**Hand-over after the visit to the flying schools**

The customer runs a chain of model-flying schools. They own the fleet, pupils crash it, and their own mechanics mend it. They want an electric, radio-controlled model helicopter with collective pitch, 1,000 a year.

What they told me:

- **Batteries.** They keep their present packs: lithium polymer, 11.1 V, 1,800 mAh, 20 C, 102 x 33 x 20 mm plus 4 mm where the leads leave, 150 g. One pack should give 6 minutes of mixed flying. It is changed by hand.
- **Radio.** Their six-channel 35 MHz receivers go in: 48 x 25 x 11 mm, three-pin plugs at 2.54 mm.
- **Flying mass.** 510 g with the pack.
- **Space.** The netted bays allow a main rotor up to 680 mm across. With the blades folded, the machine goes into a case measuring 620 x 130 x 250 mm inside.
- **Flying.** Pupils go on to hover upside down, so the main blades need 10 degrees of pitch either side of flat. They also practise landing with the motor off. The rotor must keep turning and the nose must still steer.
- **Set-up.** Mechanics adjust with hand tools. There is no computer at the field.
- **Ground.** Halls, and grass mown to 25 mm. The tail rotor must turn clear of that grass.
- **Hard landings.** A level drop of 200 mm onto a hard floor must leave no lasting damage.
- **Repairs at the field.** Blades and landing gear, with hand tools. The rest can wait for the workshop.
- **Safety.** An instructor must be able to disconnect the battery from outside, by hand.
- **Teaching.** Pupils check the mechanism before each flight, so the working parts must be in plain view.

# The design

**Rotor size, speed and power**

I size the loads for 600 g, because I doubt that 510 g can be reached with a 150 g pack. A 600 mm rotor then needs 5.9^1.5 / √(2 x 1.225 x 0.283) = 17 W of ideal hover power. The full 680 mm would need 15 W. That saves 2 W for 40 mm more on each blade and a longer tail, so I stay at 600.

The rotor turns at 2,400 rpm. I allow 0.38 N m continuous and 0.58 N m peak, so the continuous power is 0.38 x 251 = 95 W. Driving the mast directly would need a large, slow motor. A small outrunner of 3,800 rpm/V through 140:10 teeth reaches 3,800 x 11.1 / 14 = 3,010 rpm unloaded, or 3,420 on a full pack's 12.6 V, which leaves room to govern at 2,400. Peak torque needs about 0.58 / 14 / 0.0025 = 17 A, and motor and controller are rated at 18 A. Idle current may use up that margin, so the heating is to be tested.

The teeth are module 0.5. At peak the wheel sees 0.58 / 0.035 = 17 N, about 16 MPa at the root of a 4.5 mm wide tooth. Moulded acetal bears roughly 25 MPa in long use, so it carries that against a brass pinion.

**Steady flight without a computer**

A three-axis electronic stabiliser would save the weight of a flybar, but it has to be programmed. I choose a flybar above the blades, with weights that slide along it and are fixed with a hex key. Only the heading has a gyro.

Three servos, linked to it at points 120 degrees apart, lift and tilt the swashplate. Its 5.7 mm of travel each way passes through mixing levers of 15 and 5.5 mm to a ball 7.5 mm from the blade's pitch axis, which gives about 16 degrees. Ten degrees uses 3.6 mm and leaves the rest for cyclic.

The spinning blades try to flatten themselves. With 20 g about 8 mm from the pitch axis, that is 0.020 x 0.008² x 251² x 0.19 = 0.015 N m each, or 2 N at the grip's ball and 0.75 N at each long rod. Three servos at a continuous 0.05 N m on 11.3 mm horns give 13 N.

**A head for 230 N**

Each blade weighs about 20 g, centred 180 mm out: 0.020 x 0.18 x 251² = 230 N. Unloaded on a full pack it rises to about 470 N. Small radial bearings should not take that endwise, so each grip has two of them with a thrust bearing between.

The pull lands on a lip in the grip, between diameters of 5.45 and 6 mm. That is 46 MPa at 2,400 rpm and 95 MPa unloaded. Nylon would creep there, so grips and hub are aluminium 6061-T6, which yields at 240 MPa. If the root plates carry the pull, the M2 blade bolt bends to 235 N x 1.25 mm / 0.34 mm³, about 860 MPa. Class 8.8 yields at 640, so it must become class 12.9. The spindle screw's washer and the thrust bearing are still to be worked out. Mast and spindle are ground 42CrMo4, 3 mm thick.

The blades are spruce with laminate root plates. A brass strip near the nose moves the centre of mass forward.

**Steering with the motor stopped**

A one-way clutch sits between the main wheel and the mast. It holds 1.76 N m, three times the peak. The tail belt's pulley is pinned to the mast, so the coasting rotor still drives the tail.

A separate tail motor would have to stop and reverse when the thrust changes sides. A shaft with bevel gears risks stripped teeth at every ground strike. The belt runs inside the boom with a quarter twist.

The tail rotor sits 350 mm behind the mast and must give 0.58 / 0.35 = 1.7 N. With 54:11 teeth it turns at 11,800 rpm, where 131 mm across gives that at a lift coefficient near 0.7. Blades this small stall near 0.9, so the reserve for turning must be measured.

At full-pack unloaded speed each tail blade pulls about 157 N on an M1.6 screw that spans the grip's 6 mm bore. Bending is 79 N x 1.8 mm / 0.16 mm³, about 890 MPa. That is above the yield of class 8.8, so this screw is class 12.9, good for 1,080.

**A frame built round the pack**

The pack is 33 mm wide, so the lower plates stand 34 mm apart and it lies between them. The upper plates are 16 mm apart and hold the mast's bearings, the motor and the boom clamp. A stop keeps the pack off the turning foot of the mast.

A moulded tub would have fewer pieces, but one crack would scrap it and it would hide the mechanism. Flat plates of 1.5 mm laminate are replaced singly and leave the linkage in view.

**Landing gear**

A 200 mm drop that the gear absorbs in 10 mm peaks at 2 x 5.9 x 210 / 10 = 248 N. The balance point lies nearer the rear, so the two rear rubber rings take about 92 N each. The skids are 5 mm aluminium tube, and that load alone would put about 175 MPa into them behind the rear strut, above the yield of 6061-T4. So they are bent in T4 and then aged to T6, which yields at 240 MPa. The rings are soft, and the struts' eyes, 0.35 mm off the floor, soon take part of the load as well. The struts are nylon arches, which provide the give.

The fin reaches 30 mm lower than the tail rotor, so it touches first.

**Making a thousand a year**

- **Aluminium head, blocks and tail:** turned and milled. They are drawn for two setups where possible, with cross holes made in jigs.
- **Links, struts, paddles, tail blades, boom clamp and main gear:** moulded. Nine ball links per machine soon justify a mould. Sockets have a narrowed mouth, so they snap over the balls and strip off the mould's pin.
- **Plates and fins:** routed from sheet, with inside corners that suit the cutter.
- **Control rods:** stainless wire with rolled threads, so length is set by turning a link.
- **Bought:** motor, servos, gyro, belt, bearings, carbon tubes and screws.

**Wiring**

The speed controller hangs under the front strut in an open-ended sleeve, with an aluminium heat spreader. It feeds the radio and servos at 5 V. Receiver and gyro sit behind the mast. The swashplate servos' leads run outside the plates. A red two-pole plug on the right is the isolator.

**Assembly and repair**

The left upper plate lies flat and takes the blocks, motor, clamp and finished tail. Gear and mast follow, then the right plate. Swashplate, lower frame, landing gear, head and links go on after that. Sliding the boom in its clamp tensions the belt.

A main blade comes off with one bolt and a tail blade with one screw. For a skid, slacken two set screws, slip off the rear ring and pull the skid forward.

**Check against the brief**

- **Pack and receiver:** met. Both fit, and the pack peels off its fastener by hand.
- **6 minutes:** to be tested. At 95 W and 75 % motor efficiency the current is 11.4 A, so 80 % of the pack lasts about 7.5 minutes.
- **510 g:** missed. The pieces add up to an estimated 575 g before cables. I ask the customer whether 600 g, my sizing mass, will do.
- **Rotor up to 680 mm:** met, 600.
- **Case:** met. Folded, with the flybar fore and aft, it measures 559 x 115 x 240 mm.
- **10 degrees of pitch:** met, with cyclic in hand.
- **Motor-off landing:** the drive provides for it; the flare is to be tested.
- **No computer:** met for mechanical set-up. Gyro and controller must also be settable without one, which isn't shown yet.
- **25 mm grass:** met. While the machine stands level, the lowest tail blade tip is 46.5 mm up. On gear 15 mm shorter it would be 31.5 mm up, and tipping back on the rear rings by 1.2 degrees would bring the blades into the grass. The fin is deep enough to stop that. The tail shaft is 316 mm behind those rings and the fin's corner 303 mm, so tipped onto the fin, the tips stay 46.5 - 16.5 x 316 / 303 = 29 mm up, and the corner may sink 4 mm into turf.
- **200 mm drop:** missed on paper, and to be tested. The 10 mm of give is an assumption. If the skids slide apart freely, the skids lever the rear rings' 92 N up to 110 N at each leg of the rear strut, which sees 110 N x 30 mm / 16 mm³ = 206 MPa, and nylon yields near 80. It must be reshaped, and the fin, 16 mm up, limits its give. The heads of the controller's cable ties are 24.4 mm above the floor and stay clear; on gear 15 mm shorter they would touch just before the give is used up. The rear rings sit 20 mm behind the middle of the struts' eyes, which keeps the skids at 175 MPa, below their yield.
- **Field repairs:** met. A strut is held by two screws and comes off downward once the skids are away. Glue would bind the aerial tube to both struts, so it sits in clips that are open at the top. The aerial's turns slip off the legs, and the ties that hold the controller to the front strut are cut and renewed.
- **Disconnecting by hand:** met, but the hand goes under the rotor disc, so throttle hold comes first. The rotor coasts on, so the hand waits until it stands and the motor beeps: once the motor has run, a hold of 20 seconds, longer than a motor-off landing in a netted bay, makes the controller's program lock it off until the pack is replugged, and sound that beep.
- **Visible mechanism:** met, except for the belt's run inside the boom, the one-way clutch and the bearings. I ask the customer whether turning the rotor by hand will do as a check there.

Weak spots:

- A bent mast is a workshop job, because the pulley's pin sits behind the upper plates.
- The servos can drive the swashplate into its neighbours, so travel must be limited in the transmitter. A wrong setting defeats that, so this stays open until stops are drawn.
- With the pack against its stop, the balance point is an estimated 7 mm behind the mast. Moving the pack 8 mm forward brings it to about 5. Reaching the mast takes 28 mm, which the tray must allow.

The open tests and calculations, the changes named above and the customer's two answers hold up the release.

design.py (build123d, millimetres) builds the pieces and their assembly, and ends with product, the parts list, where each made piece names the folder of its shop programs. Part 1 of 4:

FILE: design.py
"""Collective-pitch model helicopter with a flybar head and a belt-driven tail. x aft, y to the right, z up; the mast is the z axis."""
import math

from build123d import *


# ---- heights
SKID_Z, FRAME_Z, BAR_Z, GEAR_Z, BOOM_Z, TOP_Z = 4.25, 61, 63.2, 97.5, 112, 154.7
SWASH_Z, WASHOUT_Z, BLADE_Z, FLYBAR_Z = 172.5, 185, 209, 226

# ---- frame
PLATE_T, UPPER_Y, LOWER_Y = 1.5, 8, 17  # inner faces of the plates
UPPER_OUT, LOWER_OUT = UPPER_Y + PLATE_T, LOWER_Y + PLATE_T
BLOCK_H, LOWER_BLOCK_Z, SERVO_BLOCK_Z, MOUNT_Z, BLOCK_BACK = 5, 103.7, 121.7, 104.7, 25
UPPER_BLOCK_Z = TOP_Z - BLOCK_H
UPPER_BLOCK_X, LOWER_BLOCK_X, SERVO_BLOCK_X, MOUNT_X = (-7, 7, 17.4), (-7, 7), (17.4,), (-46.5, -26)
CLAMP_X, CLAMP_BOLT_Z, CLAMP_H, CLAMP_FRONT, CLAMP_BACK = (34.5, 53.5), 6.8, 9.5, 31, 58
SPACER_AT, SPACER_STUD, SPACER_RELIEF = ((-54, 92.7), (-39.5, 92.7), (42, 94), (54, 94)), 5, 1
BAR_X, BAR_SIDE, TRAY_T, TRAY_SCREW_Y = (-65, -26.5, 12.5, 50), 4, 1.2, 7.5
TRAY_Z = BAR_Z + BAR_SIDE / 2
DECK_Z, PAD_T, BATTERY_PAD_T = TRAY_Z + TRAY_T, 0.8, 1.7
SHELF_Z, SHELF_SCREW = BOOM_Z + CLAMP_H, (50.3, 4.2)
CUP_FLOOR, MOUNT_RECESS = 0.8, 2
TIE_X, TIE_SLOT_Z = 38.5, 72
STOP_SIDE, STOP_WALL, STOP_W, STOP_SCREW, STOP_PAD_T = 10, 2, 16, (6, 5), 1.5  # the battery's stop

# ---- landing gear
STRUT_X, STRUT_TOP, STRUT_SWEEP, TRACK = (-40.5, 29.5), 59.5, 0.27, 96  # sweep: mm forward for each mm down
STRUT_T, FOOT_SCREW_Y, EYE_L, EYE_D, EYE_BOSS = 3, 10.8, 12.5, 7.8, 6.5
EYE_X = -STRUT_SWEEP * (STRUT_TOP - SKID_Z)
SKID_D, SKID_WALL, SKID_BACK, SKID_RUN, SKID_BEND, SKID_R, SKID_NOSE = 5, 0.5, 61, 149, 33, 25, 20
RING_X, RING_L, RING_D = (-73, 34.5), 6.5, 8.5
AERIAL_Y, AERIAL_Z, AERIAL_X, AERIAL_L = -25.5, 58.5, -48, 342

# ---- main drive
MAST_D, MAST_FOOT, MAST_TOP = 3, 86, 204
MODULE, GEAR_TEETH, PINION_TEETH, PINION_SHIFT, GEAR_W, PINION_W = 0.5, 140, 10, 0.3, 4.5, 7
MOTOR_X = -MODULE * ((GEAR_TEETH + PINION_TEETH) / 2 + PINION_SHIFT)
MOTOR_Z, MOTOR_D, MOTOR_SHAFT, MOTOR_HOLES, PINION_Z = MOUNT_Z + BLOCK_H, 25.5, 2.3, 16, 96.3
SLEEVE_Z, SLEEVE_HEAD, SLEEVE_FLAT, PULLEY_HUB, GEAR_HUB_Z = 86.4, 4.5, 3.8, 4.7, 91
CLUTCH_BORE, CLUTCH_D, CLUTCH_L = 6, 10, 12  # HF0612, 1.76 N m
SLEEVE_BOLT_Z, PULLEY_PIN_Z, HUB_BOLT_Z, COLLAR_SCREW_Z = 88.6, 117.4, 198.7, 157.2
PULLEY_PIN_D, PULLEY_PIN_L, PULLEY_PIN_WALL, PULLEY_PIN_CHAMFER, PULLEY_PIN_SLOT = 1, 8, 0.2, 0.25, 0.12  # spring pin ISO 8752, as fitted
BELT_PITCH, BELT_W, BELT_T, BELT_LAND, FRONT_TEETH, TAIL_TEETH = 1.5, 2, 0.55, 0.23, 54, 11
FRONT_R, TAIL_R = (n * BELT_PITCH / math.tau - BELT_LAND for n in (FRONT_TEETH, TAIL_TEETH))
ROLLER_X, ROLLER_Y, ROLLER_D, ROLLER_GAP, BELT_WAY, CLAMP_GAP = 25.5, 4.6, 5, 2.2, 6.4, 0.2

# ---- rotor head
ROTOR_R, BOLT_X, CHORD, BLADE_T, BLADE_ROOT, BLADE_NOSE, ROOT_PLATE_T, GLUE = 300, 37.5, 32, 4.6, 9, 9, 0.8, 0.05
NOSE_WEIGHT, NOSE_WEIGHT_AT = (140, 2.5, 2), (165, BLADE_NOSE - 3.1)  # puts the blade's centre of mass at a third of the chord
HUB_FOOT, HUB_TOP, HUB_TUBE, HUB_SOCKET, HUB_TURNED, BUTTON_STEM = 196.3, 235, 10, 6.4, 21.5, 3.8
HUB_LUG, HUB_WAIST, HUB_BLOCK, HUB_CHEEK, HUB_EAR = 4.6, 4.7, 4.3, 2.9, 1.9  # the lugs' height; then half sizes
GRIP_X, GRIP_SEAT, GRIP_FORK, GRIP_JAW, GRIP_END, GRIP_D, GRIP_H = 15.5, 16.3, 22.3, 25, 43, 8, 9.6
JAW_GAP, JAW_LEAD = BLADE_T + 2 * (GLUE + ROOT_PLATE_T) + 0.1, 0.5  # the bolt closes the 0.1 of play
HORN_Y, GRIP_HORN_T, LINK_X = 7.5, 2.5, 15.2
RADIAL_W, THRUST_W, SHIM_T, STACK_BORE, STACK_LIP = 2.5, 2.8, 0.3, 6.02, 5.45  # in every grip: MR63, shim, F3-6M, shim, MR63
STACK = 2 * (RADIAL_W + SHIM_T) + THRUST_W
SPINDLE_END, DAMPER_CORD, DAMPER_SEAT, DAMPER_GAP = GRIP_SEAT + STACK, 1.5, (5.9, 1), 0.3  # the spacers stand this far off the hub, on rubber alone
SEESAW_D, SEESAW_FLAT, SEESAW_NECK, SEESAW_END, SEESAW_SHIM, HUB_YOKE = 7.4, 3.3, (6.9, 12.2), 15, 0.7, 6
LEVER_X, LEVER_T, LEVER_STEP, LEVER_Y, LEVER_ROD, LEVER_LINK = 6.9, 2, 0.3, 5, 15, 5.5
FLANGE_T, WASHOUT_FLANGE, WASHOUT_SHIM = 0.5, 0.6, 1  # flanges of the bearings F682 and MF52
CAGE_X, CAGE_Y, CAGE_T, CAGE_SCREW_Y = 13, 17, 2.5, 17.4
FLYBAR_D, FLYBAR_END, WEIGHT_Y, PADDLE_Y, PADDLE_SPAN = 2, 110, 91.5, 96, 47
PIN_X, WASHOUT_PIVOT, WASHOUT_Y, WASHOUT_T, WASHOUT_SHORT, WASHOUT_LONG = 6.5, 4.2, 4.7, 2.5, 9.3, 16.7
INNER_R, OUTER_R, SWASH_INPUTS, GUIDE_X = 11.5, 20, (180, 300, 60), 20.5
RING_R, RING_LOW, RING_FLOOR, RING_TOP = 13.5, -8, -3.2, 2.4  # the outer ring, from the balls' plane

# ---- ball links
BALL_D, BALL_REACH, STUD_THREAD, EYE_OUT, EYE_T, SOCKET_D, PIVOT_BORE = 3.5, 2.8, 2.5, 5.6, 1.6, 3.51, 2.03
SOCKET_MOUTH = 3.35  # what the ball stretches as it snaps in
LINK_L, ROD_IN, ROD_D, ROD_THREAD, Z_BEND, Z_BEND_R, Z_TAIL = 11.5, 7, 1.4, 6, 2.1, 1.4, 4.5
PIVOT_L, PIVOT_HEAD, STUD_TOP, KEY, KEY_DEPTH, RELIEF = 3.1, 1, 1.4, 0.9, 0.9, 0.9  # the hexagon key of an M2 set screw
LOOP_X, LOOP_Z, LOOP_R, LOOP_T = (10.3, 24.5), 0.6, 4.1, 2.2

# ---- servos: case length and width, length over the ears, ear hole pitch, ear thickness, case above and below the ears' underside, output from the end, collar height
SWASH_SERVO = (22.8, 12.2, 32.3, 27.8, 2.5, 6.8, 15.9, 6.1, 4)
TAIL_SERVO = (21.4, 10.4, 29.8, 26, 2, 6, 14, 5.2, 3)
HORN_R, HORN_T, HORN_TOP, TAIL_HORN_R, TAIL_HORN_T = 11.3, 1.5, 4.2, 12.5, 2.2
FRONT_SERVO_X, FRONT_SERVO_Z, REAR_SERVO_Y, REAR_SERVO_Z = -8.3, 137.3, 6.2, 143.4
TAIL_SERVO_X, TAIL_SERVO_Z, SERVO_CLAMP_W, PINCH_Z, SLIT = 86.2, 91.5, 4, 7.4, 1

# ---- tail
BOOM_D, BOOM_WALL, BOOM_FRONT, BOOM_BACK, TAIL_X, TAIL_Y, TAIL_PHASE = 8, 0.5, 36, 335, 350, 34, 3
BOOM_SLACK = 3  # the boom slides this far forward to take the belt off, and aft to tension it
CASE_FRONT, CASE_BACK, CASE_Y, CASE_PLATE_T, CASE_EAR, CASE_POST = 326, 342, 5.6, 3.1, (329.5, 7.4), 7
CASE_SCREW, CASE_EAR_L, CASE_SLIT, CASE_WAY, CASE_WAY_L, BRACKET_W = (338.5, 2.9), 7, 0.8, (2.1, 3.9), 8, 4.8
TAIL_SHAFT_D, TAIL_ROTOR_R, TAIL_BOLT, TAIL_HUB, TAIL_BALL, TAIL_BLADE_T, TAIL_GRIP_FLAT = 2.5, 65.5, 17.5, 3.8, (8.5, 6.5), 2.4, 3.6
TAIL_GRIP_D, TAIL_GRIP_LUG, TAIL_GRIP_JAW, TAIL_GRIP_CHEEK, TAIL_JAW_GAP = 7.6, 8.3, 13, 14.5, TAIL_BLADE_T + 0.15
TAIL_JOURNAL, TAIL_BEARING_W, TAIL_PULLEY_W = TAIL_HUB + STACK, 2.6, BELT_W + 0.3
TAIL_END_FLOAT = 0.1  # of pulley and flange between the tail shaft's bearings
SLIDER_Y, YOKE_Y, SLIDER_BALL, CRANK_SHORT, CRANK_LONG, CRANK_T = 16, 24, 9.5, 16, 25.5, 2
SLIDER_D, LINER_D, SLIDER_ENDS = 5, 3.8, (-2, YOKE_Y - SLIDER_Y + 2.7)
FIN_T, FIN_X, STAB_T, STAB_X, BRACE_X = 1, 292.5, 0.8, 235.5, 231.3
SADDLE_W, SADDLE_H, SADDLE_EAR, SADDLE_SCREW, SADDLE_END = 5, 5.4, 3.4, 7, 9.5
BRACE_D, BRACE_EYE_W, BRACE_IN, BRACE_DROP, BRACE_END_L = 3, 4.4, 6, 3.2, 14
ROD_GUIDE_X = (169, 267.5)

# ---- electrics
BATTERY_X, BATTERY, BATTERY_END = -120, (102, 33, 20), 4
RECEIVER_X, RECEIVER, GYRO = 8, (48, 25, 11), (22, 22, 9)
CONTROLLER, CONTROLLER_R, CONTROLLER_PARTS, SPREADER, THERMAL_PAD_T = (48, 25, 1), 1, 6, (39, 20, 1.5), 0.5  # inside the sleeve
SHRINK_T, SHRINK_END, CONTROLLER_PAD_T, CONTROLLER_TIE_Y = 0.3, 2, 2.5, (7, 13)  # the ties' places over the strut and under the controller
BATTERY_PADS, PHASE_PADS = [(-22, -10), (-22, -6)], [(22, 8 * k) for k in (-1, 0, 1)]  # where the leads are soldered, along and up from the board's middle
THROTTLE_PADS, LIGHT_PADS = [(-22.6, -2.9 + 1.9 * k) for k in range(3)], [(-22.7, 4.6 + 1.7 * k) for k in range(4)]
JOINT_AT, POWER_PLUG_AT, BALANCE_PLUG_AT, TAIL_LIGHT_AT = Vector(125, -3, 82.5), Vector(-14, 27, 32), Vector(-1, -10, 53.5), Vector(297, 1, 101)
BULLET_AT, BULLET_WAY, BULLET_L = [Vector(x, 21.5, z) for x, z in ((-84, 101), (-80, 107), (-69, 109))], Vector(0.6, 0, -0.8), 15
LIGHT_PLUG_AT, LIGHT_PLUG_WAY = Vector(-109, 0, 47), Vector(-1, 0, -0.27)

X, Y, Z = Vector(1, 0, 0), Vector(0, 1, 0), Vector(0, 0, 1)
CUT = Mode.SUBTRACT
TIGHT, LEAD = 0.01, 0.3  # bearing seats, N7, and the chamfer at their mouths
PITCH = {1.6: 0.35, 2: 0.4, 2.5: 0.45, 3: 0.5}
HOLES = []  # the hole table of the piece that is being built: kind, mouth, direction, diameter, depth


# ================================================================ features
def level(z=0):
    return Plane.XY.offset(z)


def side(y=0):
    """Sketch in x and z."""
    return Plane.XZ.offset(-y)


def front(x=0):
    """Sketch in y and z."""
    return Plane.YZ.offset(x)


def at(point, z_dir=Z, x_dir=None):
    z_dir = Vector(z_dir).normalized()
    x_dir = Vector(x_dir) if x_dir is not None else (Y if abs(z_dir.X) > 0.9 else X)
    return Location(Plane(Vector(point), x_dir - z_dir * x_dir.dot(z_dir), z_dir))


def polar(r, degrees, z=0):
    return Vector(r * math.cos(math.radians(degrees)), r * math.sin(math.radians(degrees)), z)


def outline(corners, plane=Plane.XY):
    """A polygon; a third number rounds that corner."""
    with BuildSketch(plane) as sketch:
        Polygon(*[c[:2] for c in corners], align=None)
        for c in corners:
            if len(c) > 2:
                fillet(sketch.vertices().sort_by_distance((c[0], c[1], 0))[0], c[2])
    return sketch.sketch


def mirrored(half):
    """The whole of an outline that is symmetric about its first axis."""
    return [*half, *[(c[0], -c[1], *c[2:]) for c in half[::-1] if c[1]]]


def oblong(u0, u1, v0, v1, r=0, plane=Plane.XY):
    return outline([(u, v, r) if r else (u, v) for u, v in ((u0, v0), (u1, v0), (u1, v1), (u0, v1))], plane)


def lever(discs, plane=Plane.XY):
    """Discs (u, v, radius), each joined to the next by their tangents."""
    with BuildSketch(plane) as sketch:
        for u, v, r in discs:
            with Locations((u, v)):
                Circle(r)
        for (u0, v0, r0), (u1, v1, r1) in zip(discs, discs[1:]):
            way, spread = math.atan2(v1 - v0, u1 - u0), math.acos((r0 - r1) / math.hypot(u1 - u0, v1 - v0))
            Polygon(*[(u + r * math.cos(way + s), v + r * math.sin(way + s))
                      for u, v, r, s in ((u0, v0, r0, -spread), (u1, v1, r1, -spread), (u1, v1, r1, spread), (u0, v0, r0, spread))], align=None)
    return sketch.sketch


def blended(sketch, radius=1.6):
    """The outline with the cutter's radius in its inside corners."""
    face = sketch.faces()[0]
    filled = lambda v: sum(face.is_inside(Vector(v) + Plane(face).x_dir.rotate(Axis((0, 0, 0), face.normal_at()), a) * 0.05) for a in range(5, 360, 10))
    return face.fillet_2d(radius, [v for v in face.outer_wire().vertices() if filled(v) > 19])


def pad(sketch, way, mode=Mode.ADD, taper=0):
    extrude(sketch, amount=way.length, dir=way.normalized(), mode=mode, taper=taper)


def slab(x0, x1, y0, y1, z0, z1, mode=Mode.ADD):
    with Locations(((x0 + x1) / 2, (y0 + y1) / 2, (z0 + z1) / 2)):
        Box(abs(x1 - x0), abs(y1 - y0), abs(z1 - z0), mode=mode)


def turn(profile, origin=(0, 0, 0), axis=Z, mode=Mode.ADD):
    """Revolves (radius, height) corners about the axis."""
    across = Plane(at(origin, axis)).x_dir
    revolve(outline(profile, Plane(Vector(origin), across, across.cross(axis))), Axis(origin, axis), mode=mode)


def peg(start, way, d, mode=Mode.ADD):
    with Locations(at(start, way)):
        Cylinder(d / 2, way.length, align=(Align.CENTER, Align.CENTER, Align.MIN), mode=mode)


def ball(centre, d, axis=Z, mode=Mode.ADD):
    with Locations(at(centre, axis, Y if abs(axis.Y) < 0.9 else Z)):
        Sphere(d / 2, mode=mode)


def hole(mouth, way, d, kind="through"):
    """kind: through, blind, flat (flat floor), ream (through), seat (reamed, flat floor), stop (a through hole reamed as far as a shoulder), tap (blind), tap through or lead (a chamfer)."""
    depth, axis = way.length, way.normalized()
    HOLES.append((kind, Vector(mouth), axis, d, depth))
    if kind == "tap":
        core, floor = (d - PITCH[d]) / 2, depth + 1.6 * PITCH[d]
        turn([(0, 0), (d / 2, 0), (d / 2, depth), (core, depth), (core, floor), (0, floor + 0.6 * core)], mouth, axis, CUT)
    elif kind == "blind":
        turn([(0, 0), (d / 2, 0), (d / 2, depth), (0, depth + 0.3 * d)], mouth, axis, CUT)
    elif kind == "lead":
        turn([(0, 0), (d / 2 + depth, 0), (d / 2, depth), (0, depth)], mouth, axis, CUT)
    else:
        peg(mouth, way, d, CUT)


def fit(mouth, way, d, kind="ream", both_ends=False):
    """A hole that takes a bearing or a shaft, with its lead-in."""
    hole(mouth, way, d, kind)
    hole(mouth, way.normalized() * LEAD, d, "lead")
    if both_ends:
        hole(Vector(mouth) + way, -way.normalized() * LEAD, d, "lead")


def shaft(d, low, high):
    turn([(0, low), (d / 2 - LEAD, low), (d / 2, low + LEAD), (d / 2, high - LEAD), (d / 2 - LEAD, high), (0, high)])


def with_holes(make):
    """A piece and its hole table."""
    HOLES.clear()
    return make(), list(HOLES)


def sleeve(bore, outside, length):
    with BuildPart() as piece:
        peg((0, 0, 0), Z * length, outside)
        hole((0, 0, length), -Z * length, bore)
    return piece.part


def involute_wheel(teeth, shift, backlash, phase, plane):
    """Module 0.5, 20 degrees; a tooth points along phase."""
    pitch, angle = MODULE * teeth / 2, math.radians(20)
    base, tip, root = pitch * math.cos(angle), pitch + MODULE * (1 + shift), pitch - MODULE * (1.25 - shift)
    inv = lambda a: math.tan(a) - a
    half = lambda r: math.degrees((MODULE * (math.pi / 2 + 2 * shift * math.tan(angle)) - backlash) / (2 * pitch) + inv(angle) - inv(math.acos(min(base / r, 1))))
    low, step, edges = max(base, root), 360 / teeth, []
    for k in range(teeth):
        a = phase + k * step
        for s in (-1, 1):
            edges.append(Edge.make_three_point_arc(*[polar(r, a + s * half(r)) for r in (low, (low + tip) / 2, tip)]))
            if low > root:
                edges.append(Edge.make_line(polar(root, a + s * half(low)), polar(low, a + s * half(low))))
        edges.append(Edge.make_line(polar(tip, a - half(tip)), polar(tip, a + half(tip))))
        edges.append(Edge.make_line(polar(root, a + half(low)), polar(root, a + step - half(low))))
    return plane * Face(Wire(edges))


def aerofoil(nose, chord, thick, plane, tail=0.6):
    """A symmetric section with its leading edge at u = nose and its blunt trailing edge toward -u."""
    half = lambda f: 5 * thick * (0.2969 * f ** 0.5 - 0.126 * f - 0.3516 * f ** 2 + 0.2843 * f ** 3 - 0.1036 * f ** 4) + tail / 2 * f ** 2
    steps = [k / 7 for k in range(8)]
    upper, lower = ([Vector(nose - chord * t * t, s * half(t * t)) for t in steps] for s in (1, -1))
    return plane * Face(Wire([Edge.make_spline(upper, parameters=steps), Edge.make_line(upper[-1], lower[-1]), Edge.make_spline(lower[::-1], parameters=steps)]))


# ================================================================ worked-out places
def servo_ears(servo):
    """The two ear holes along the case, from the output; the longer end is negative."""
    middle = servo[7] - servo[0] / 2
    return middle - servo[3] / 2, middle + servo[3] / 2


COLLAR_TOP, TAIL_COLLAR_TOP = (s[5] + s[8] for s in (SWASH_SERVO, TAIL_SERVO))
EAR_T, TAIL_EAR_T = SWASH_SERVO[4], TAIL_SERVO[4]
FRONT_EARS_Z = [FRONT_SERVO_Z + e for e in servo_ears(SWASH_SERVO)]
REAR_EARS_Z = [REAR_SERVO_Z + e for e in servo_ears(SWASH_SERVO)]
SERVO_CLAMP_X = [TAIL_SERVO_X - e for e in servo_ears(TAIL_SERVO)]
SERVO_AXES = [Y, -X, -X]  # front, left, right
SERVO_ARMS = [-X, -Y, Y]
SERVO_AT = [Vector(FRONT_SERVO_X, -UPPER_OUT - EAR_T, FRONT_SERVO_Z), *[Vector(BLOCK_BACK + EAR_T, s * REAR_SERVO_Y, REAR_SERVO_Z) for s in (-1, 1)]]
HORN_HOLE = [p + a * (COLLAR_TOP + HORN_TOP - HORN_T / 2) + arm * HORN_R for p, a, arm in zip(SERVO_AT, SERVO_AXES, SERVO_ARMS)]
OUTER_BALL = [polar(OUTER_R, a, SWASH_Z) for a in SWASH_INPUTS]
ROD_SIDE = [-Y, -X, -X]  # the side of its horn on which each rod rises
ROD_FOOT = [h + s * Z_BEND for h, s in zip(HORN_HOLE, ROD_SIDE)]
SERVO_ROD_L = [round((b - f).length - ROD_IN, 1) for b, f in zip(OUTER_BALL, ROD_FOOT)]
SERVO_ROD_LEAN = [round(90 - (b - f).get_angle(s), 1) for b, f, s in zip(OUTER_BALL, ROD_FOOT, ROD_SIDE)]

# one half of the head; the other is the same, half a turn on
GRIP_BALL = Vector(LINK_X, HORN_Y, BLADE_Z)
LEVER_AT = Vector(LEVER_X, LEVER_Y, FLYBAR_Z)
LEVER_LINK_BALL = Vector(LINK_X, LEVER_Y + LEVER_LINK, FLYBAR_Z)
LEVER_ROD_BALL = Vector(LEVER_X + LEVER_STEP - BALL_REACH, LEVER_Y - LEVER_ROD, FLYBAR_Z)
SWASH_ROD_BALL, SWASH_LINK_BALL = Vector(0, -INNER_R, SWASH_Z), Vector(-INNER_R, 0, SWASH_Z)
CAGE_BALL = Vector(CAGE_X, 0, FLYBAR_Z)
ARM_AT = Vector(-WASHOUT_PIVOT, -WASHOUT_Y, WASHOUT_Z)
ARM_BALL = ARM_AT + X * WASHOUT_LONG + Y * BALL_REACH
ARM_PIN = ARM_AT - X * WASHOUT_SHORT
RADIUS_HINGE = ARM_PIN + Y * PIVOT_L / 2
RADIUS_EYE = Vector(WASHOUT_Z - SWASH_Z, -RADIUS_HINGE.Y, SWASH_LINK_BALL.X - RADIUS_HINGE.X)  # from the link's hinge

TAIL_AT = Vector(TAIL_X, 0, BOOM_Z)
TAIL_SERVO_AT = Vector(TAIL_SERVO_X, TAIL_EAR_T - SLIT / 2, TAIL_SERVO_Z)
TAIL_HORN_BALL = TAIL_SERVO_AT - Y * (TAIL_COLLAR_TOP + HORN_TOP - TAIL_HORN_T - BALL_REACH) + Z * TAIL_HORN_R
SLIDER_BALL_AT = TAIL_AT + Vector(0, SLIDER_Y, -SLIDER_BALL)
CRANK_AT = SLIDER_BALL_AT - X * CRANK_SHORT
CRANK_BALL = CRANK_AT - Y * CRANK_LONG - Z * (CRANK_T / 2 + BALL_REACH)
BRACE_FOOT = Vector(BAR_X[-1], LOWER_OUT + BRACE_EYE_W / 2, BAR_Z)
BRACE_HEAD = Vector(BRACE_X, SADDLE_END + BRACE_EYE_W / 2, BOOM_Z - BRACE_DROP)
BRACE_L = (BRACE_HEAD - BRACE_FOOT).length
BRACE_SPLAY = math.degrees(math.asin((BRACE_FOOT.Y - BRACE_HEAD.Y) / BRACE_L))
BLOCK_SCREWS = [(x, z + BLOCK_H / 2) for xs, z in ((UPPER_BLOCK_X, UPPER_BLOCK_Z), (LOWER_BLOCK_X, LOWER_BLOCK_Z), (SERVO_BLOCK_X, SERVO_BLOCK_Z), (MOUNT_X, MOUNT_Z)) for x in xs]
CLAMP_BOLTS = [(x, BOOM_Z + s * CLAMP_BOLT_Z) for x in CLAMP_X for s in (-1, 1)]
LEADS_X = BATTERY_X + BATTERY[0] + BATTERY_END
STOP_X = LEADS_X + STOP_PAD_T

# the speed controller hangs on edge under the front strut; its faces are measured from the back of its board
PACK_BACK, PACK_FRONT, PACK_HALF = -THERMAL_PAD_T - SPREADER[2], CONTROLLER[2] + CONTROLLER_PARTS, CONTROLLER[1] / 2
PACK_AT = Vector(STRUT_X[0] - STRUT_SWEEP * STRUT_T, 0, STRUT_TOP - STRUT_T - CONTROLLER_PAD_T - SHRINK_T - PACK_HALF)
CONTROLLER_AT = PACK_AT + X * (PACK_BACK + PACK_FRONT) / 2


# ================================================================ frame
def make_upper_plate():
    with BuildPart() as plate:
        pad(outline([(-9, TOP_Z, 7), (24.7, TOP_Z, 0.8), (24.7, 149.9, 0.8), (10.8, 149.9, 1.5), (10.8, 137, 1.5), (16, 137, 0.8), (16, 133.2, 1.2), (20, 133.2, 0.8),
                     (20, 126.3, 0.8), (24.7, 126.3, 0.8), (24.7, 121.4, 1.2), (57.3, 121.4, 2), (57.3, 108, 5), (60, 100, 3), (57, 90.8, 2), (38, 90.8, 2), (38, 103, 1.5),
                     (-36.3, 103, 1.2), (-36.3, 90.4, 1.5), (-58.4, 90.4, 2), (-50.3, MOTOR_Z, 2), (-22.5, MOTOR_Z, 1.2), (-19.3, 126.5, 20), (-17.8, 146.5, 6)]), Z * PLATE_T)
        for window in (oblong(FRONT_SERVO_X - 6.4, FRONT_SERVO_X + 6.4, 120.4, 143.9, 1), oblong(-13.8, 28.5, 108.9, 115.6, 1.5),
                       lever([(4.2, 125.5, 1.4), (4.2, 144, 1.4)]), lever([(41, BOOM_Z, 2.6), (49.5, BOOM_Z, 2.6)])):
            pad(window, Z * PLATE_T, CUT)
        for x, z in [*BLOCK_SCREWS, *SPACER_AT]:  # close holes, which locate the blocks and the posts
            hole((x, z, PLATE_T), -Z * PLATE_T, 2.1)
        for x, z in [*CLAMP_BOLTS, *[(FRONT_SERVO_X, z) for z in FRONT_EARS_Z]]:
            hole((x, z, PLATE_T), -Z * PLATE_T, 2.2)
    return plate.part


def make_lower_plate():
    with BuildPart() as plate:
        pad(outline([(-69.5, FRAME_Z - 0.4, 1.5), (53, FRAME_Z - 0.4, 2.5), (51.5, 70, 8), (55, 82, 15), (59, 97, 2.5), (39.5, 97, 3), (26, 83.6, 10), (20, 71, 2), (-17.3, 71, 2),
                     (-37.2, 96, 3), (-55.8, 96, 3)]), Z * PLATE_T)
        for window in (outline([(-59.5, 70, 2), (-25.5, 70, 2.5), (-25.5, 76.5, 4), (-36.5, 87, 4), (-52.5, 87, 3)]),
                       lever([(35.5, 81.2, 1.9), (45.3, 81.2, 1.9)]), lever([(29.7, TIE_SLOT_Z, 2), (41.5, TIE_SLOT_Z, 2)]),
                       outline([(38.5, 87, 1), (49.5, 87, 1), (51.3, 91, 1), (44, 91, 1)])):
            pad(window, Z * PLATE_T, CUT)
        for x, z in [*SPACER_AT, *[(x, BAR_Z) for x in (*BAR_X, *STRUT_X)]]:
            hole((x, z, PLATE_T), -Z * PLATE_T, 2.2)
    return plate.part


def side_threads(places):
    for x in places:
        for s in (-1, 1):
            hole((x, s * UPPER_Y, BLOCK_H / 2), -Y * s * 4.3, 2, "tap")


def ear_threads(z):
    for s in (-1, 1):
        hole((BLOCK_BACK, s * REAR_SERVO_Y, z), -X * 4.1, 2, "tap")


def make_upper_block():
    with BuildPart() as block:
        pad(oblong(-10, BLOCK_BACK, -UPPER_Y, UPPER_Y, 0.5), Z * BLOCK_H)
        pad(lever([(GUIDE_X, -1.8, 1.25), (GUIDE_X, 1.8, 1.25)]), Z * BLOCK_H, CUT)  # for the swash guide
        hole((0, 0, BLOCK_H), -Z * BLOCK_H, 5.6)
        fit((0, 0, BLOCK_H), -Z * 3, 7 - TIGHT, "seat")  # bearing 683
        hole((12.2, 0, BLOCK_H), -Z * BLOCK_H, 5.6)  # lightening
        side_threads(UPPER_BLOCK_X)
        ear_threads(REAR_EARS_Z[1] - UPPER_BLOCK_Z)
        hole((BLOCK_BACK, 0, BLOCK_H / 2), -X * 3.5, 2, "tap through")
    return block.part


def make_lower_block():
    with BuildPart() as block:
        pad(oblong(-10, 10, -UPPER_Y, UPPER_Y, 0.5), Z * BLOCK_H)
        hole((0, 0, BLOCK_H), -Z * BLOCK_H, 5.6)
        fit((0, 0, BLOCK_H), -Z * 3, 7 - TIGHT, "seat")  # bearing 683
        side_threads(LOWER_BLOCK_X)
    return block.part


def make_servo_block():
    with BuildPart() as block:
        pad(oblong(14.5, BLOCK_BACK, -UPPER_Y, UPPER_Y, 0.5), Z * (BLOCK_H - 0.3))
        side_threads(SERVO_BLOCK_X)
        ear_threads(REAR_EARS_Z[0] - SERVO_BLOCK_Z)
    return block.part


def make_motor_mount():
    """Drawn with the screw heads' recesses up. The slots set the mesh."""
    with BuildPart() as mount:
        pad(oblong(-50.5, -23, -UPPER_Y, UPPER_Y, 0.5), Z * BLOCK_H)
        for x in (MOTOR_X - MOTOR_HOLES / 2, MOTOR_X + MOTOR_HOLES / 2):  # motor face: M3, 16 apart
            pad(lever([(x - 0.3, 0, 1.65), (x + 0.3, 0, 1.65)]), Z * BLOCK_H, CUT)
            pad(lever([(x - 0.3, 0, 3), (x + 0.3, 0, 3)], level(BLOCK_H)), -Z * MOUNT_RECESS, CUT)
        hole((MOTOR_X, 0, BLOCK_H), -Z * BLOCK_H, 7.5)
        for x in MOUNT_X:
            for s in (-1, 1):
                hole((x, s * UPPER_Y, BLOCK_H / 2), -Y * s * 3.4, 2, "tap")
    return mount.part


def make_cup_washer():
    with BuildPart() as washer:
        turn([(0, 0), (2.3, 0), (2.7, 0.7), (2.7, 1.9), (0, 1.9)])
        hole((0, 0, 1.9), -Z * 1.9, 2.2)
        hole((0, 0, 1.9), -Z * (1.9 - CUP_FLOOR), 4, "flat")
    return washer.part


def make_frame_spacer():
    """Its stud passes through the upper plate into a post; the lower plate is screwed to its other end."""
    length = LOWER_Y - UPPER_OUT
    with BuildPart() as spacer:
        turn([(0, -SPACER_STUD), (0.7, -SPACER_STUD), (1, 0.3 - SPACER_STUD), (1, -SPACER_RELIEF), (0.72, -SPACER_RELIEF), (0.72, 0), (2.25, 0), (2.25, length), (0, length)])
        hole((0, 0, length), -Z * 4.4, 2, "tap")
    return spacer.part


def make_frame_post():
    with BuildPart() as post:
        peg((0, 0, -UPPER_Y), Z * 2 * UPPER_Y, 4.5)
        for s in (-1, 1):
            hole((0, 0, s * UPPER_Y), -Z * s * 5.4, 2, "tap")
    return post.part


def make_cross_bar():
    with BuildPart() as bar:
        Box(BAR_SIDE, 2 * LOWER_Y, BAR_SIDE)
        for s in (-1, 1):
            hole((0, s * LOWER_Y, 0), -Y * s * 5, 2, "tap")
            hole((0, s * TRAY_SCREW_Y, BAR_SIDE / 2), -Z * BAR_SIDE, 2, "tap through")
    return bar.part


def tray_holes(bars):
    for x in bars:
        for s in (-1, 1):
            hole((x, s * TRAY_SCREW_Y, TRAY_T), -Z * TRAY_T, 2.2)
            hole((x, s * TRAY_SCREW_Y, TRAY_T), -Z * 0.4, 2.2, "lead")  # the heads lie flush


def make_servo_nut():
    """Its side bears on the servo's case, so that it needs no spanner"""
    with BuildPart() as piece:
        Box(6, 4, 2)
        hole((0, 0, 1), -Z * 2, 2, "tap through")
    return piece.part


def make_battery_tray():
    with BuildPart() as tray:
        pad(outline(mirrored([(-83, 12, 3), (-70, 16.8, 3), (-23, 16.8, 1), (STOP_X - 2, STOP_W / 2 + 1, 3), (STOP_X + STOP_SIDE, STOP_W / 2 + 1, 1.5)])), Z * TRAY_T)
        tray_holes(BAR_X[:2])
        for s in (-1, 1):
            hole((STOP_X + STOP_SCREW[0], s * STOP_SCREW[1], TRAY_T), -Z * TRAY_T, 2.2)
    return tray.part


def make_battery_stop():
    """Keeps the pack off the foot of the mast."""
    with BuildPart() as stop:
        pad(outline([(0, 0), (STOP_SIDE, 0), (STOP_SIDE, STOP_WALL), (STOP_WALL, STOP_WALL), (STOP_WALL, STOP_SIDE), (0, STOP_SIDE)], side(-STOP_W / 2)), Y * STOP_W)
        for s in (-1, 1):
            hole((STOP_SCREW[0], s * STOP_SCREW[1], 0), Z * STOP_WALL, 2, "tap through")
    return stop.part


def make_bottom_plate():
    """The battery's balance plug drops through the gap ahead of it."""
    with BuildPart() as plate:
        pad(outline(mirrored([(7, 13, 1.5), (9.5, 16.8, 2), (32, 16.8, 1), (35.5, 13, 1.5), (41.5, 13, 1.5), (45, 16.8, 1), (53, 16.8, 1)])), Z * TRAY_T)
        tray_holes(BAR_X[2:])
    return plate.part


def make_shelf():
    with BuildPart() as shelf:
        pad(outline(mirrored([(44, 7.8, 1.5), (57.8, 7.8, 1.2), (60, 11, 1.5), (71, 11, 3)])), Z * PLATE_T)
        for s in (-1, 1):
            hole((SHELF_SCREW[0], s * SHELF_SCREW[1], PLATE_T), -Z * PLATE_T, 2.2)
    return shelf.part


def make_boom_clamp():
    """The right half, about the boom's axis."""
    part_y, depth = CLAMP_GAP, UPPER_Y - CLAMP_GAP
    with BuildPart() as half:
        pad(outline(mirrored([(CLAMP_FRONT, ROLLER_GAP), (ROLLER_X - 3, ROLLER_GAP, 0.5), (ROLLER_X - 3, ROLLER_GAP + 2.6, 1), (CLAMP_FRONT - 1.5, ROLLER_GAP + 2.6, 1),
                              (CLAMP_FRONT, CLAMP_H, 1), (CLAMP_BACK, CLAMP_H, 1)]), side(part_y)), Y * depth, taper=0.7)
        peg((BOOM_FRONT - BOOM_SLACK, 0, 0), X * 30, BOOM_D, CUT)
        peg((ROLLER_X - 5, 0, 0), X * 20, BELT_WAY, CUT)  # belt way
        pad(oblong(CLAMP_FRONT + 2, CLAMP_BACK - 2, -3.9, 3.9, 1, side(UPPER_Y)), -Y * 2.2, CUT)
        for s in (-1, 1):
            pad(oblong(CLAMP_X[0] + 2.4, SHELF_SCREW[0] - 1.9, s * CLAMP_BOLT_Z - 1.6, s * CLAMP_BOLT_Z + 1.6, 0.8, side(UPPER_Y)), -Y * 6, CUT, taper=1)
            for x in CLAMP_X:
                peg((x, 0, s * CLAMP_BOLT_Z), Y * 9, 2.2, CUT)
            hole((SHELF_SCREW[0], SHELF_SCREW[1], s * CLAMP_H), -Z * s * 5.1, 2, "tap")
        hole((ROLLER_X, ROLLER_Y, 5), -Z * 10, 2, "ream")  # the pin's knurl bites in the upper jaw
    return half.part


def make_belt_roller():
    """Runs oiled on its pin"""
    with BuildPart() as roller:
        turn(mirrored([(0, 2.1), (2.9, 2.1), (2.9, 1.6), (ROLLER_D / 2, 1.4)]))
        hole((0, 0, 2.1), -Z * 4.2, 2.1, "ream")
    return roller.part


def make_swash_guide():
    with BuildPart() as guide:
        pad(outline([(-3, 0, 0.5), (3, 0, 0.5), (3, 37, 2.9), (-3, 37, 2.9)], front(-1.2)), X * 2.4)
        fillet(guide.edges().filter_by(lambda e: abs(abs(e.center().X) - 1.2) < 1e-3), 0.45)
        pad(lever([(0, 13.5, 0.85), (0, 33, 0.85)], front(-1.2)), X * 2.4, CUT)
        pad(oblong(-2, 2, -4, 4) - lever([(0, -1.8, 1.2), (0, 1.8, 1.2)]), Z * (BLOCK_H + 0.3), CUT)  # tenon
    return guide.part


# ================================================================ landing gear
def make_strut_foot():
    """Straddles the lower plate's edge. About the plate's inner face and the strut's top."""
    with BuildPart() as foot:
        pad(outline([(-8.5, 0), (3.2, 0, 0.5), (3.2, 6.3, 0.5), (PLATE_T + 0.05, 6.3), (PLATE_T + 0.05, 1), (-0.05, 1), (-0.05, 5.6), (-8.5, 5.6)], front(-3.5)), X * 7)
        hole((0, 3.2, BAR_Z - STRUT_TOP), -Y * 2, 2.2)
        hole((0, -0.05, BAR_Z - STRUT_TOP), -Y * 3.4, 2, "tap")
        hole((0, FOOT_SCREW_Y - LOWER_Y, 0), Z * 5.6, 2, "tap through")
    return foot.part


def strut_section(shift, inset):
    """The arch on the swept plane, shift along x from its middle."""
    place = lambda y, z: Vector(shift - STRUT_SWEEP * (STRUT_TOP - z), y, z)
    outer = [(0, STRUT_TOP - inset / 3), (18, STRUT_TOP - inset / 3), (25.2, 57.7 - inset), (30.5 - inset, 52.3), (41.3 - inset, 35), (48.4 - inset, 22)]
    inner = [(0, STRUT_TOP - STRUT_T + inset / 3), (17.5, STRUT_TOP - STRUT_T + inset / 3), (23.6, 55 + inset), (27.8 + inset, 50.5), (38.5 + inset, 33.3), (45.4 + inset, 21)]
    edges = [Edge.make_line(place(-r[1][0], r[1][1]), place(*r[1])) for r in (outer, inner)]
    for s in (-1, 1):
        edges += [Edge.make_spline([place(s * y, z) for y, z in r[1:]], [Y * s, place(s * r[5][0], r[5][1]) - place(s * r[4][0], r[4][1])]) for r in (outer, inner)]
        ends = [place(s * y, SKID_Z + 1.75) for y in (50.3 - inset, 47.3 + inset)]  # the legs turn upright and end in the skids' eyes
        edges += [Edge.make_spline([place(s * r[5][0], r[5][1]), end], [place(s * r[5][0], r[5][1]) - place(s * r[4][0], r[4][1]), place(0, 0) - place(0, 1)])
                  for r, end in zip((outer, inner), ends)]
        edges.append(Edge.make_line(*ends))
    return Face(Wire(edges))


def make_strut():
    with BuildPart() as strut:
        loft([strut_section(x, inset) for x, inset in ((-5.4, 0.75), (-4.4, 0.2), (0, 0), (4.4, 0.2), (5.4, 0.75))], ruled=True)
        lug = Vector(-STRUT_SWEEP * (STRUT_TOP - AERIAL_Z) - 0.5, AERIAL_Y, AERIAL_Z)
        peg(lug - X * 1.5, X * 3, 5.4)
        peg(lug - X * 8, X * 16, 2.96, CUT)
        slab(lug.X - 2, lug.X + 2, AERIAL_Y - 1.3, AERIAL_Y + 1.3, AERIAL_Z, AERIAL_Z + 3, CUT)  # an open clip: the strut pulls off the tube downward
        for s in (-1, 1):
            eye = Vector(EYE_X, s * TRACK / 2, SKID_Z)
            turn([(0, -EYE_L / 2), (EYE_D / 2 - 0.12, -EYE_L / 2), (EYE_D / 2, 0), (EYE_D / 2 - 0.12, EYE_L / 2), (0, EYE_L / 2)], eye, X)
            peg(eye, Y * s * EYE_BOSS, 4.2)
            hole(eye - X * 8, X * 16, SKID_D + 0.1)
            hole(eye + Y * s * EYE_BOSS, -Y * s * (EYE_BOSS - 2), 2, "tap through")
            hole((-STRUT_SWEEP * (STRUT_TOP - 29.5), s * 47, 31.4), Vector(0, -s * 7, -3.8), 5)
            hole((0, s * FOOT_SCREW_Y, STRUT_TOP), -Z * STRUT_T, 2.2)
    return strut.part


def make_skid():
    """From the rear end forward."""
    with BuildPart() as skid:
        with BuildLine(Plane.XZ) as path:
            run = Line((0, 0), (-SKID_RUN, 0))
            nose = Line(*[(p.X, p.Z) for p in skid_nose()])
            RadiusArc(run @ 1, nose @ 0, SKID_R)
        with BuildSketch(Plane.YZ):
            Circle(SKID_D / 2)
            Circle(SKID_D / 2 - SKID_WALL, mode=CUT)
        sweep(path=path.wire())
    return skid.part


def skid_nose():
    a = math.radians(SKID_BEND)
    start = Vector(-SKID_RUN - SKID_R * math.sin(a), 0, SKID_R * (1 - math.cos(a)))
    return start, start + Vector(-math.cos(a), 0, math.sin(a)) * SKID_NOSE


def make_skid_cap():
    with BuildPart() as cap:
        turn([(0, 2.6), (2.5, 2.6, 2.3), (2.5, 0), (1.95, 0), (1.95, -2.5), (1.7, -3), (1.1, -3), (1, 0.8), (0, 0.8)])
    return cap.part


def make_skid_ring():
    return sleeve(SKID_D - 0.08, RING_D, RING_L)


def make_aerial_tube():
    return sleeve(2, 3, AERIAL_L)


# ================================================================ main drive
def make_mast():
    with BuildPart() as mast:
        shaft(MAST_D, 0, MAST_TOP - MAST_FOOT)
        for z, d in ((SLEEVE_BOLT_Z, 1.7), (PULLEY_PIN_Z, PULLEY_PIN_D), (HUB_BOLT_Z, 1.7)):
            hole((0, -MAST_D / 2, z - MAST_FOOT), Y * MAST_D, d)
    return mast.part


def make_collar():
    with BuildPart() as collar:
        turn([(0, 0), (2.1, 0), (2.1, 0.4), (4.2, 0.4), (4.6, 0.8), (4.6, 4.2), (4.2, 4.6), (0, 4.6)])
        hole((0, 0, 4.6), -Z * 4.6, MAST_D + 0.02, "ream")
        hole((0, 4.6, COLLAR_SCREW_Z - TOP_Z), -Y * 3.6, 2, "tap through")
    return collar.part


SLEEVE_L, SLEEVE_R = LOWER_BLOCK_Z - 2 * SHIM_T - SLEEVE_Z, 4.35


def turned_sleeve(seat):
    with BuildPart() as blank:
        turn([(0, 0), (4, 0), (SLEEVE_R, 0.35), (SLEEVE_R, SLEEVE_HEAD), (seat / 2, SLEEVE_HEAD), (seat / 2, SLEEVE_L - 0.4), (CLUTCH_BORE / 2 - 0.3, SLEEVE_L), (0, SLEEVE_L)])
    return blank.part


def make_gear_sleeve():
    """The one-way clutch's rollers run on its hardened and ground seat."""
    top, radius, bolt = SLEEVE_L, SLEEVE_R, SLEEVE_BOLT_Z - SLEEVE_Z
    with BuildPart() as piece:
        add(turned_sleeve(CLUTCH_BORE))
        hole((0, 0, top), -Z * top, MAST_D + 0.02, "ream")
        hole((0, -radius, bolt), Y * radius, 1.7)
        hole((0, -radius, bolt), Y * (radius - SLEEVE_FLAT), 3.2, "flat")
        hole((0, radius, bolt), -Y * radius, 1.6, "tap through")
    return piece.part


def make_main_gear():
    """About the underside of its teeth."""
    hub, rim = GEAR_HUB_Z - GEAR_Z, 33.5
    with BuildPart() as gear:
        turn([(0, hub), (6.7, hub), (6.85, 2, 0.4), (32.5, 2), (32.6, 0), (rim, 0), (rim, GEAR_W), (32.6, GEAR_W), (32.5, 3.4), (6.75, 3.4, 0.4), (6.7, hub + CLUTCH_L), (0, hub + CLUTCH_L)])
        for k in range(6):  # ribs and windows
            out, across = polar(1, 60 * k), polar(1, 60 * k + 90)
            loft([Face(Wire.make_polygon([out * r + across * w + Z * z for w, z in ((-0.65, 2.1), (0.65, 2.1), (0.55, low), (-0.55, low))])) for r, low in ((6, -4.5), (32.7, 0.6))], ruled=True)
            pad(lever([(*tuple(polar(r, 60 * k + 30))[:2], size) for r, size in ((13, 3), (24.3, 7))], level(1)), Z * 3, CUT)  # a key reaches the motor's screw through them
        fit((0, 0, hub), Z * CLUTCH_L, CLUTCH_D - 0.09)  # the clutch's knurled cup bites here
        pad(involute_wheel(GEAR_TEETH, 0, 0.08, 180 / GEAR_TEETH, Plane.XY) - lever([(0, 0, rim)]), Z * GEAR_W)
    return gear.part


def make_pinion():
    with BuildPart() as pinion:
        pad(involute_wheel(PINION_TEETH, PINION_SHIFT, 0.04, 0, Plane.XY), Z * PINION_W)
        hole((0, 0, PINION_W), -Z * PINION_W, MOTOR_SHAFT - 0.02, "ream")
    return pinion.part


def belt_grooves(teeth, radius, z0, z1, width, depth):
    with BuildSketch(level(z0)) as grooves:
        with PolarLocations(radius - depth + width / 2 + 0.5, teeth):
            SlotCenterToCenter(1, width)
    pad(grooves.sketch, Z * (z1 - z0), CUT)


def make_front_pulley():
    """About the belt's middle."""
    with BuildPart() as pulley:
        turn([(0, -2.6), (3.1, -2.6), (3.1, -0.6), (10.7, -0.6), (10.7, -2.5), (14.7, -2.5), (14.7, -1.6), (FRONT_R, -1.6), (FRONT_R, 1.6), (11.3, 1.6), (11.3, 2.4), (10.4, 2.4),
              (10.4, 0.7), (PULLEY_HUB + 0.1, 0.7), (PULLEY_HUB, 7.6), (0, 7.6)])
        belt_grooves(FRONT_TEETH, FRONT_R, -1.6, 1.6, 0.9, 0.65)
        hole((0, 0, 7.6), -Z * 10.2, MAST_D + 0.02, "ream")
        hole((0, -PULLEY_HUB - 0.1, PULLEY_PIN_Z - BOOM_Z), Y * 2 * (PULLEY_HUB + 0.1), PULLEY_PIN_D)
    return pulley.part


def make_pulley_flange():
    return sleeve(22.7, 29.4, ROOT_PLATE_T)


# ================================================================ rotor head
def turned_hub():
    foot, top, flybar = HUB_FOOT - BLADE_Z, HUB_TOP - BLADE_Z, FLYBAR_Z - BLADE_Z
    neck, lug = HUB_SOCKET / 2, foot + HUB_LUG
    with BuildPart() as blank:
        turn([(0, foot), (8.4, foot), (8.4, lug), (neck, lug), (neck, -HUB_WAIST), (HUB_TURNED / 2, -HUB_WAIST), (HUB_TURNED / 2, HUB_WAIST), (2.3, HUB_WAIST), (2.3, 9.6),
              (HUB_YOKE, flybar - 3.4, 4), (HUB_YOKE, flybar + 3.4, 4), (2.9, 24.2), (2.9, top), (0, top)])
    return blank.part

def make_hub():
    """About the spindle's middle."""
    foot, top, flybar, block, ring = HUB_FOOT - BLADE_Z, HUB_TOP - BLADE_Z, FLYBAR_Z - BLADE_Z, HUB_BLOCK, HUB_CHEEK
    neck, lug = HUB_SOCKET / 2, foot + HUB_LUG
    with BuildPart() as hub:
        add(turned_hub())
        for s in (-1, 1):
            slab(s * block, s * 12, -12, 12, -HUB_WAIST, HUB_WAIST, CUT)
            peg((0, 0, 0), X * s * HUB_TUBE, 7)
            slab(-12, 12, s * block, s * 12, -HUB_WAIST, HUB_WAIST, CUT)
            slab(-7, 7, s * ring, s * 7, 9, top, CUT)
            slab(-9, 9, s * neck, s * 9, foot, lug, CUT)
            for t in (-1, 1):
                slab(t * block, t * 9, s * HUB_EAR, s * 9, foot, lug, CUT)
        pad(lever([(0, flybar - 1.2, 3.6), (0, flybar + 1.2, 3.6)], side(4)), -Y * 8, CUT)  # the seesaw's window
        hole((0, 0, foot), Z * (MAST_TOP - HUB_FOOT + 0.9), MAST_D + 0.02, "seat")
        hole((0, 0, top), -Z * 4.6, 2, "tap through")
        hole((HUB_TUBE, 0, 0), -X * 2 * HUB_TUBE, 3.4)
        hole((HUB_YOKE, 0, flybar), -X * 2 * HUB_YOKE, 3.4)
        for s in (-1, 1):
            fit((s * HUB_YOKE, 0, flybar), -X * s * 2, 4 - TIGHT, "stop")  # bearings 672
            hole((s * HUB_TUBE, 0, 0), -X * s * DAMPER_SEAT[1], DAMPER_SEAT[0], "flat")  # dampers
            hole((0, s * block, 0), -Y * s * 0.6, 5, "flat")
            hole((s * PIN_X, 0, foot), Z * HUB_LUG, 1.25)
        hole((0, -neck, HUB_BOLT_Z - BLADE_Z), Y * HUB_SOCKET, 1.7)
    return hub.part


def make_button():
    with BuildPart() as button:
        ball((0, 0, -7.5), 24)
        peg((0, 0, 1.4), Z * 4, 14.4, Mode.INTERSECT)
        turn([(0, -BUTTON_STEM), (0.75, -BUTTON_STEM), (1, 0.25 - BUTTON_STEM), (1, -1), (0.72, -1), (0.72, 0), (HUB_CHEEK, 0), (HUB_CHEEK, 1.5), (0, 1.5)])
    return button.part


def make_spindle():
    with BuildPart() as spindle:
        shaft(MAST_D, -SPINDLE_END, SPINDLE_END)
        for s in (-1, 1):
            hole((0, 0, s * SPINDLE_END), -Z * s * 5.2, 1.6, "tap")
    return spindle.part


def make_spindle_spacer():
    """Its wide end squeezes the damper, and is narrower than the damper's seat."""
    length = GRIP_SEAT - HUB_TUBE - DAMPER_GAP
    with BuildPart() as spacer:
        turn([(0, 0), (2.8, 0), (2.8, 1.2), (2.4, 1.6), (2.4, length - 1.6), (1.95, length - 1.15), (1.95, length), (0, length)])
        hole((0, 0, length), -Z * length, 3.1)
    return spacer.part


def make_grip():
    """Along the aft blade, about the spindle's middle."""
    horn, fork, gap = LINK_X + BALL_REACH, GRIP_FORK, JAW_GAP / 2
    with BuildPart() as grip:
        peg((GRIP_X, 0, 0), X * (fork - GRIP_X), GRIP_D)
        pad(lever([(0, 0, GRIP_D / 2), (HORN_Y, 0, 1.9)], front(horn)), X * GRIP_HORN_T)
        pad(oblong(-GRIP_D / 2, GRIP_D / 2, -GRIP_H / 2, GRIP_H / 2, 1.5, front(fork)), X * (GRIP_END - fork))
        pad(outline(mirrored([(0, 12), (GRIP_END - 4.5, 12), (GRIP_END - 4.5, 4.1), (GRIP_END, 2, 2)]), level(-6)), Z * 12, Mode.INTERSECT)
        pad(oblong(GRIP_JAW, 50, -gap, gap, 1.5, side(5)), -Y * 10, CUT)
        pad(outline(mirrored([(GRIP_END - JAW_LEAD, gap), (GRIP_END, gap + JAW_LEAD)]), side(5)), -Y * 10, CUT)
        pad(lever([(28, 0, 1.4), (32, 0, 1.4)], level(-6)), Z * 12, CUT)
        hole((GRIP_END, 0, 0), -X * (GRIP_END - GRIP_X), STACK_LIP)
        hole((GRIP_END, 0, 0), -X * (GRIP_END - GRIP_JAW), 6.6, "blind")  # its point leads the bearings in
        hole((GRIP_END, 0, 0), -X * (GRIP_END - GRIP_SEAT), STACK_BORE, "stop")  # bearings MR63 and F3-6M, a push fit
        hole((BOLT_X, 0, GRIP_H / 2), -Z * GRIP_H, 2.1)
        hole((horn, HORN_Y, 0), X * GRIP_HORN_T, 1.6, "tap through")
    return grip.part


ROOT_PLAN = [(-BLADE_ROOT, BLADE_NOSE - 3.5, 3), (-BLADE_ROOT, -5.5, 3), (-2, -7.5, 6), (26.5, -6, 6), (26.5, 6, 6), (0, BLADE_NOSE - 1, 6)]


def blade_section():
    """Leading edge toward +u. Flat over the crest, where the root plates lie."""
    with BuildSketch(Plane.YZ) as sketch:
        add(aerofoil(BLADE_NOSE, CHORD, BLADE_T + 0.5, Plane.XY))
        Rectangle(2 * CHORD, BLADE_T, mode=Mode.INTERSECT)
    return sketch.sketch


def nose_groove(z):
    (length, width, _), (x, y) = NOSE_WEIGHT, NOSE_WEIGHT_AT
    return oblong(x - length / 2 - 1.3, x + length / 2 + 1.3, y - width / 2 - GLUE, y + width / 2 + GLUE, 1.1, level(z))


def make_main_blade():
    """About its bolt, leading edge toward +y, underside up."""
    tip, trail = ROTOR_R - BOLT_X, BLADE_NOSE - CHORD
    with BuildPart() as blade:
        pad(blade_section().moved(Pos(-BLADE_ROOT, 0, 0)), X * (tip + BLADE_ROOT))
        pad(outline([(-BLADE_ROOT, -5.5, 3), (-1, -8, 6), (28, trail - 1), (tip, trail - 1), (tip, BLADE_NOSE + 1, 5), (0, BLADE_NOSE + 1), (-BLADE_ROOT, BLADE_NOSE - 3.5, 3)], level(-4)), Z * 8, Mode.INTERSECT)
        pad(nose_groove(-NOSE_WEIGHT[2] / 2), Z * BLADE_T, CUT)
        hole((0, 0, BLADE_T / 2), -Z * BLADE_T, 2.1)
    return blade.part


def make_nose_weight():
    with BuildPart() as weight:
        Box(*NOSE_WEIGHT)
    return weight.part


def make_nose_filler():
    """Closes the groove over the weight, and is sanded to the aerofoil"""
    with BuildPart() as filler:
        pad(blade_section(), X * ROTOR_R)
        pad(nose_groove(NOSE_WEIGHT[2] / 2), Z * BLADE_T, Mode.INTERSECT)
    return filler.part


def make_root_plate():
    with BuildPart() as plate:
        pad(outline(ROOT_PLAN), Z * ROOT_PLATE_T)
        hole((0, 0, ROOT_PLATE_T), -Z * ROOT_PLATE_T, 2.1)
    return plate.part


def make_seesaw():
    """Along z, the flybar's axis."""
    with BuildPart() as seesaw:
        turn(mirrored([(0, SEESAW_END), (2.6, SEESAW_END), (2.8, SEESAW_END - 0.2), (2.8, SEESAW_NECK[1]), (2, SEESAW_NECK[1]), (2, SEESAW_NECK[0]), (SEESAW_D / 2, SEESAW_NECK[0])]))
        for s in (-1, 1):
            hole((0, 0, s * SEESAW_END), -Z * s * SEESAW_END, 2.3, "blind")
            slab(s * SEESAW_FLAT, s * 5, -4, 4, -8, 8, CUT)
            hole((0, 0, s * SEESAW_END), -Z * s * 2.6, 3.4, "blind")  # clears the inner ring
            fit((0, 0, s * SEESAW_END), -Z * s * 2, 4 - TIGHT, "stop")  # bearings 672
            for z in (0, s * LEVER_Y):
                hole((s * SEESAW_FLAT, 0, z), -X * s * 2.8, 2, "tap through")
    return seesaw.part


def make_lever_spacer():
    return sleeve(2.05, 2.8, LEVER_X - FLANGE_T - SEESAW_FLAT)


def make_mixing_lever():
    """Flat on z = 0, about its pivot; x runs toward the pitch link. It is captive between the flanges of its two bearings."""
    boss, rod_boss = LINK_X - BALL_REACH - LEVER_X, LEVER_STEP + STUD_THREAD
    with BuildPart() as piece:
        pad(lever([(-LEVER_ROD, 0, 1.9), (0, 0, 3.4), (LEVER_LINK, 0, 1.9)]), Z * LEVER_T)
        peg((LEVER_LINK, 0, 0), Z * boss, 3.5)
        peg((-LEVER_ROD, 0, 0), Z * rod_boss, 3.5)
        slab(-LEVER_ROD - 2, -LEVER_ROD + 2, -3, 3, 0, LEVER_STEP, CUT)
        fit((0, 0, LEVER_T), -Z * LEVER_T, 5 - TIGHT, both_ends=True)  # bearings F682
        hole((-LEVER_ROD, 0, rod_boss), -Z * STUD_THREAD, 1.6, "tap through")
        hole((LEVER_LINK, 0, boss), -Z * boss, 1.6, "tap through")
    return piece.part


def make_control_arm():
    """About the flybar; z runs inward from the arm's outer face."""
    inner = CAGE_Y + CAGE_T - SEESAW_END
    with BuildPart() as arm:
        pad(lever([(0, 0, 3.5), (CAGE_X, 0, 2)]), Z * CAGE_T)
        peg((0, 0, 0), Z * (inner - 0.4), 7)
        peg((0, 0, 0), Z * inner, 2.8)
        hole((0, 0, inner), -Z * inner, FLYBAR_D + 0.05)
        hole((CAGE_X, 0, CAGE_T), -Z * CAGE_T, 1.7)
        for x, d in ((5.9, 2.2), (9.3, 1.7)):
            hole((x, 0, CAGE_T), -Z * CAGE_T, d)
        hole((0, -3.5, CAGE_Y + CAGE_T - CAGE_SCREW_Y), Y * 3, 2, "tap through")
    return arm.part


def make_cage_bar():
    """About its ball."""
    with BuildPart() as bar:
        turn([(0, 0), (0.8, 0), (0.8, -2.4), (1.45, -3.4), (1.45, -CAGE_Y), (0, -CAGE_Y)])
        ball((0, 0, 0), BALL_D)
        slab(-2, 2, -2, 2, 1.4, 2, CUT)
        hole((0, 0, -CAGE_Y), Z * 4.2, 1.6, "tap")
    return bar.part


def threaded_wire(length, wire, thread, run):
    with BuildPart() as rod:
        peg((0, 0, 0), Z * length, wire)
        for z in (0, length - run):
            peg((0, 0, z), Z * run, thread)
    return rod.part


def make_flybar():
    with BuildPart() as bar:
        peg((0, 0, -FLYBAR_END), Z * 2 * FLYBAR_END, FLYBAR_D)
    return bar.part


def make_flybar_weight():
    with BuildPart() as weight:
        turn([(0, 0), (2.2, 0), (2.75, 0.55), (2.75, 3.95), (2.2, 4.5), (0, 4.5)])
        hole((0, 0, 4.5), -Z * 4.5, FLYBAR_D + 0.05)
        hole((0, 2.75, 2.25), -Y * 2.25, 2, "tap through")
    return weight.part


def make_paddle():
    """From its root outward along -y, leading edge toward +x."""
    with BuildPart() as paddle:
        loft([aerofoil(nose, chord, thick, side(-y), 0.7) for y, nose, chord, thick in ((4, 9, 30, 3.5), (PADDLE_SPAN, 9, 29, 3))], ruled=True)
        turn([(0, 0), (2, 0), (2.3, 4), (2.1, 16), (1.2, 20), (0, 20)], axis=-Y)
        hole((0, 0, 0), -Y * (FLYBAR_END - PADDLE_Y + 0.7), 2, "tap")
    return paddle.part
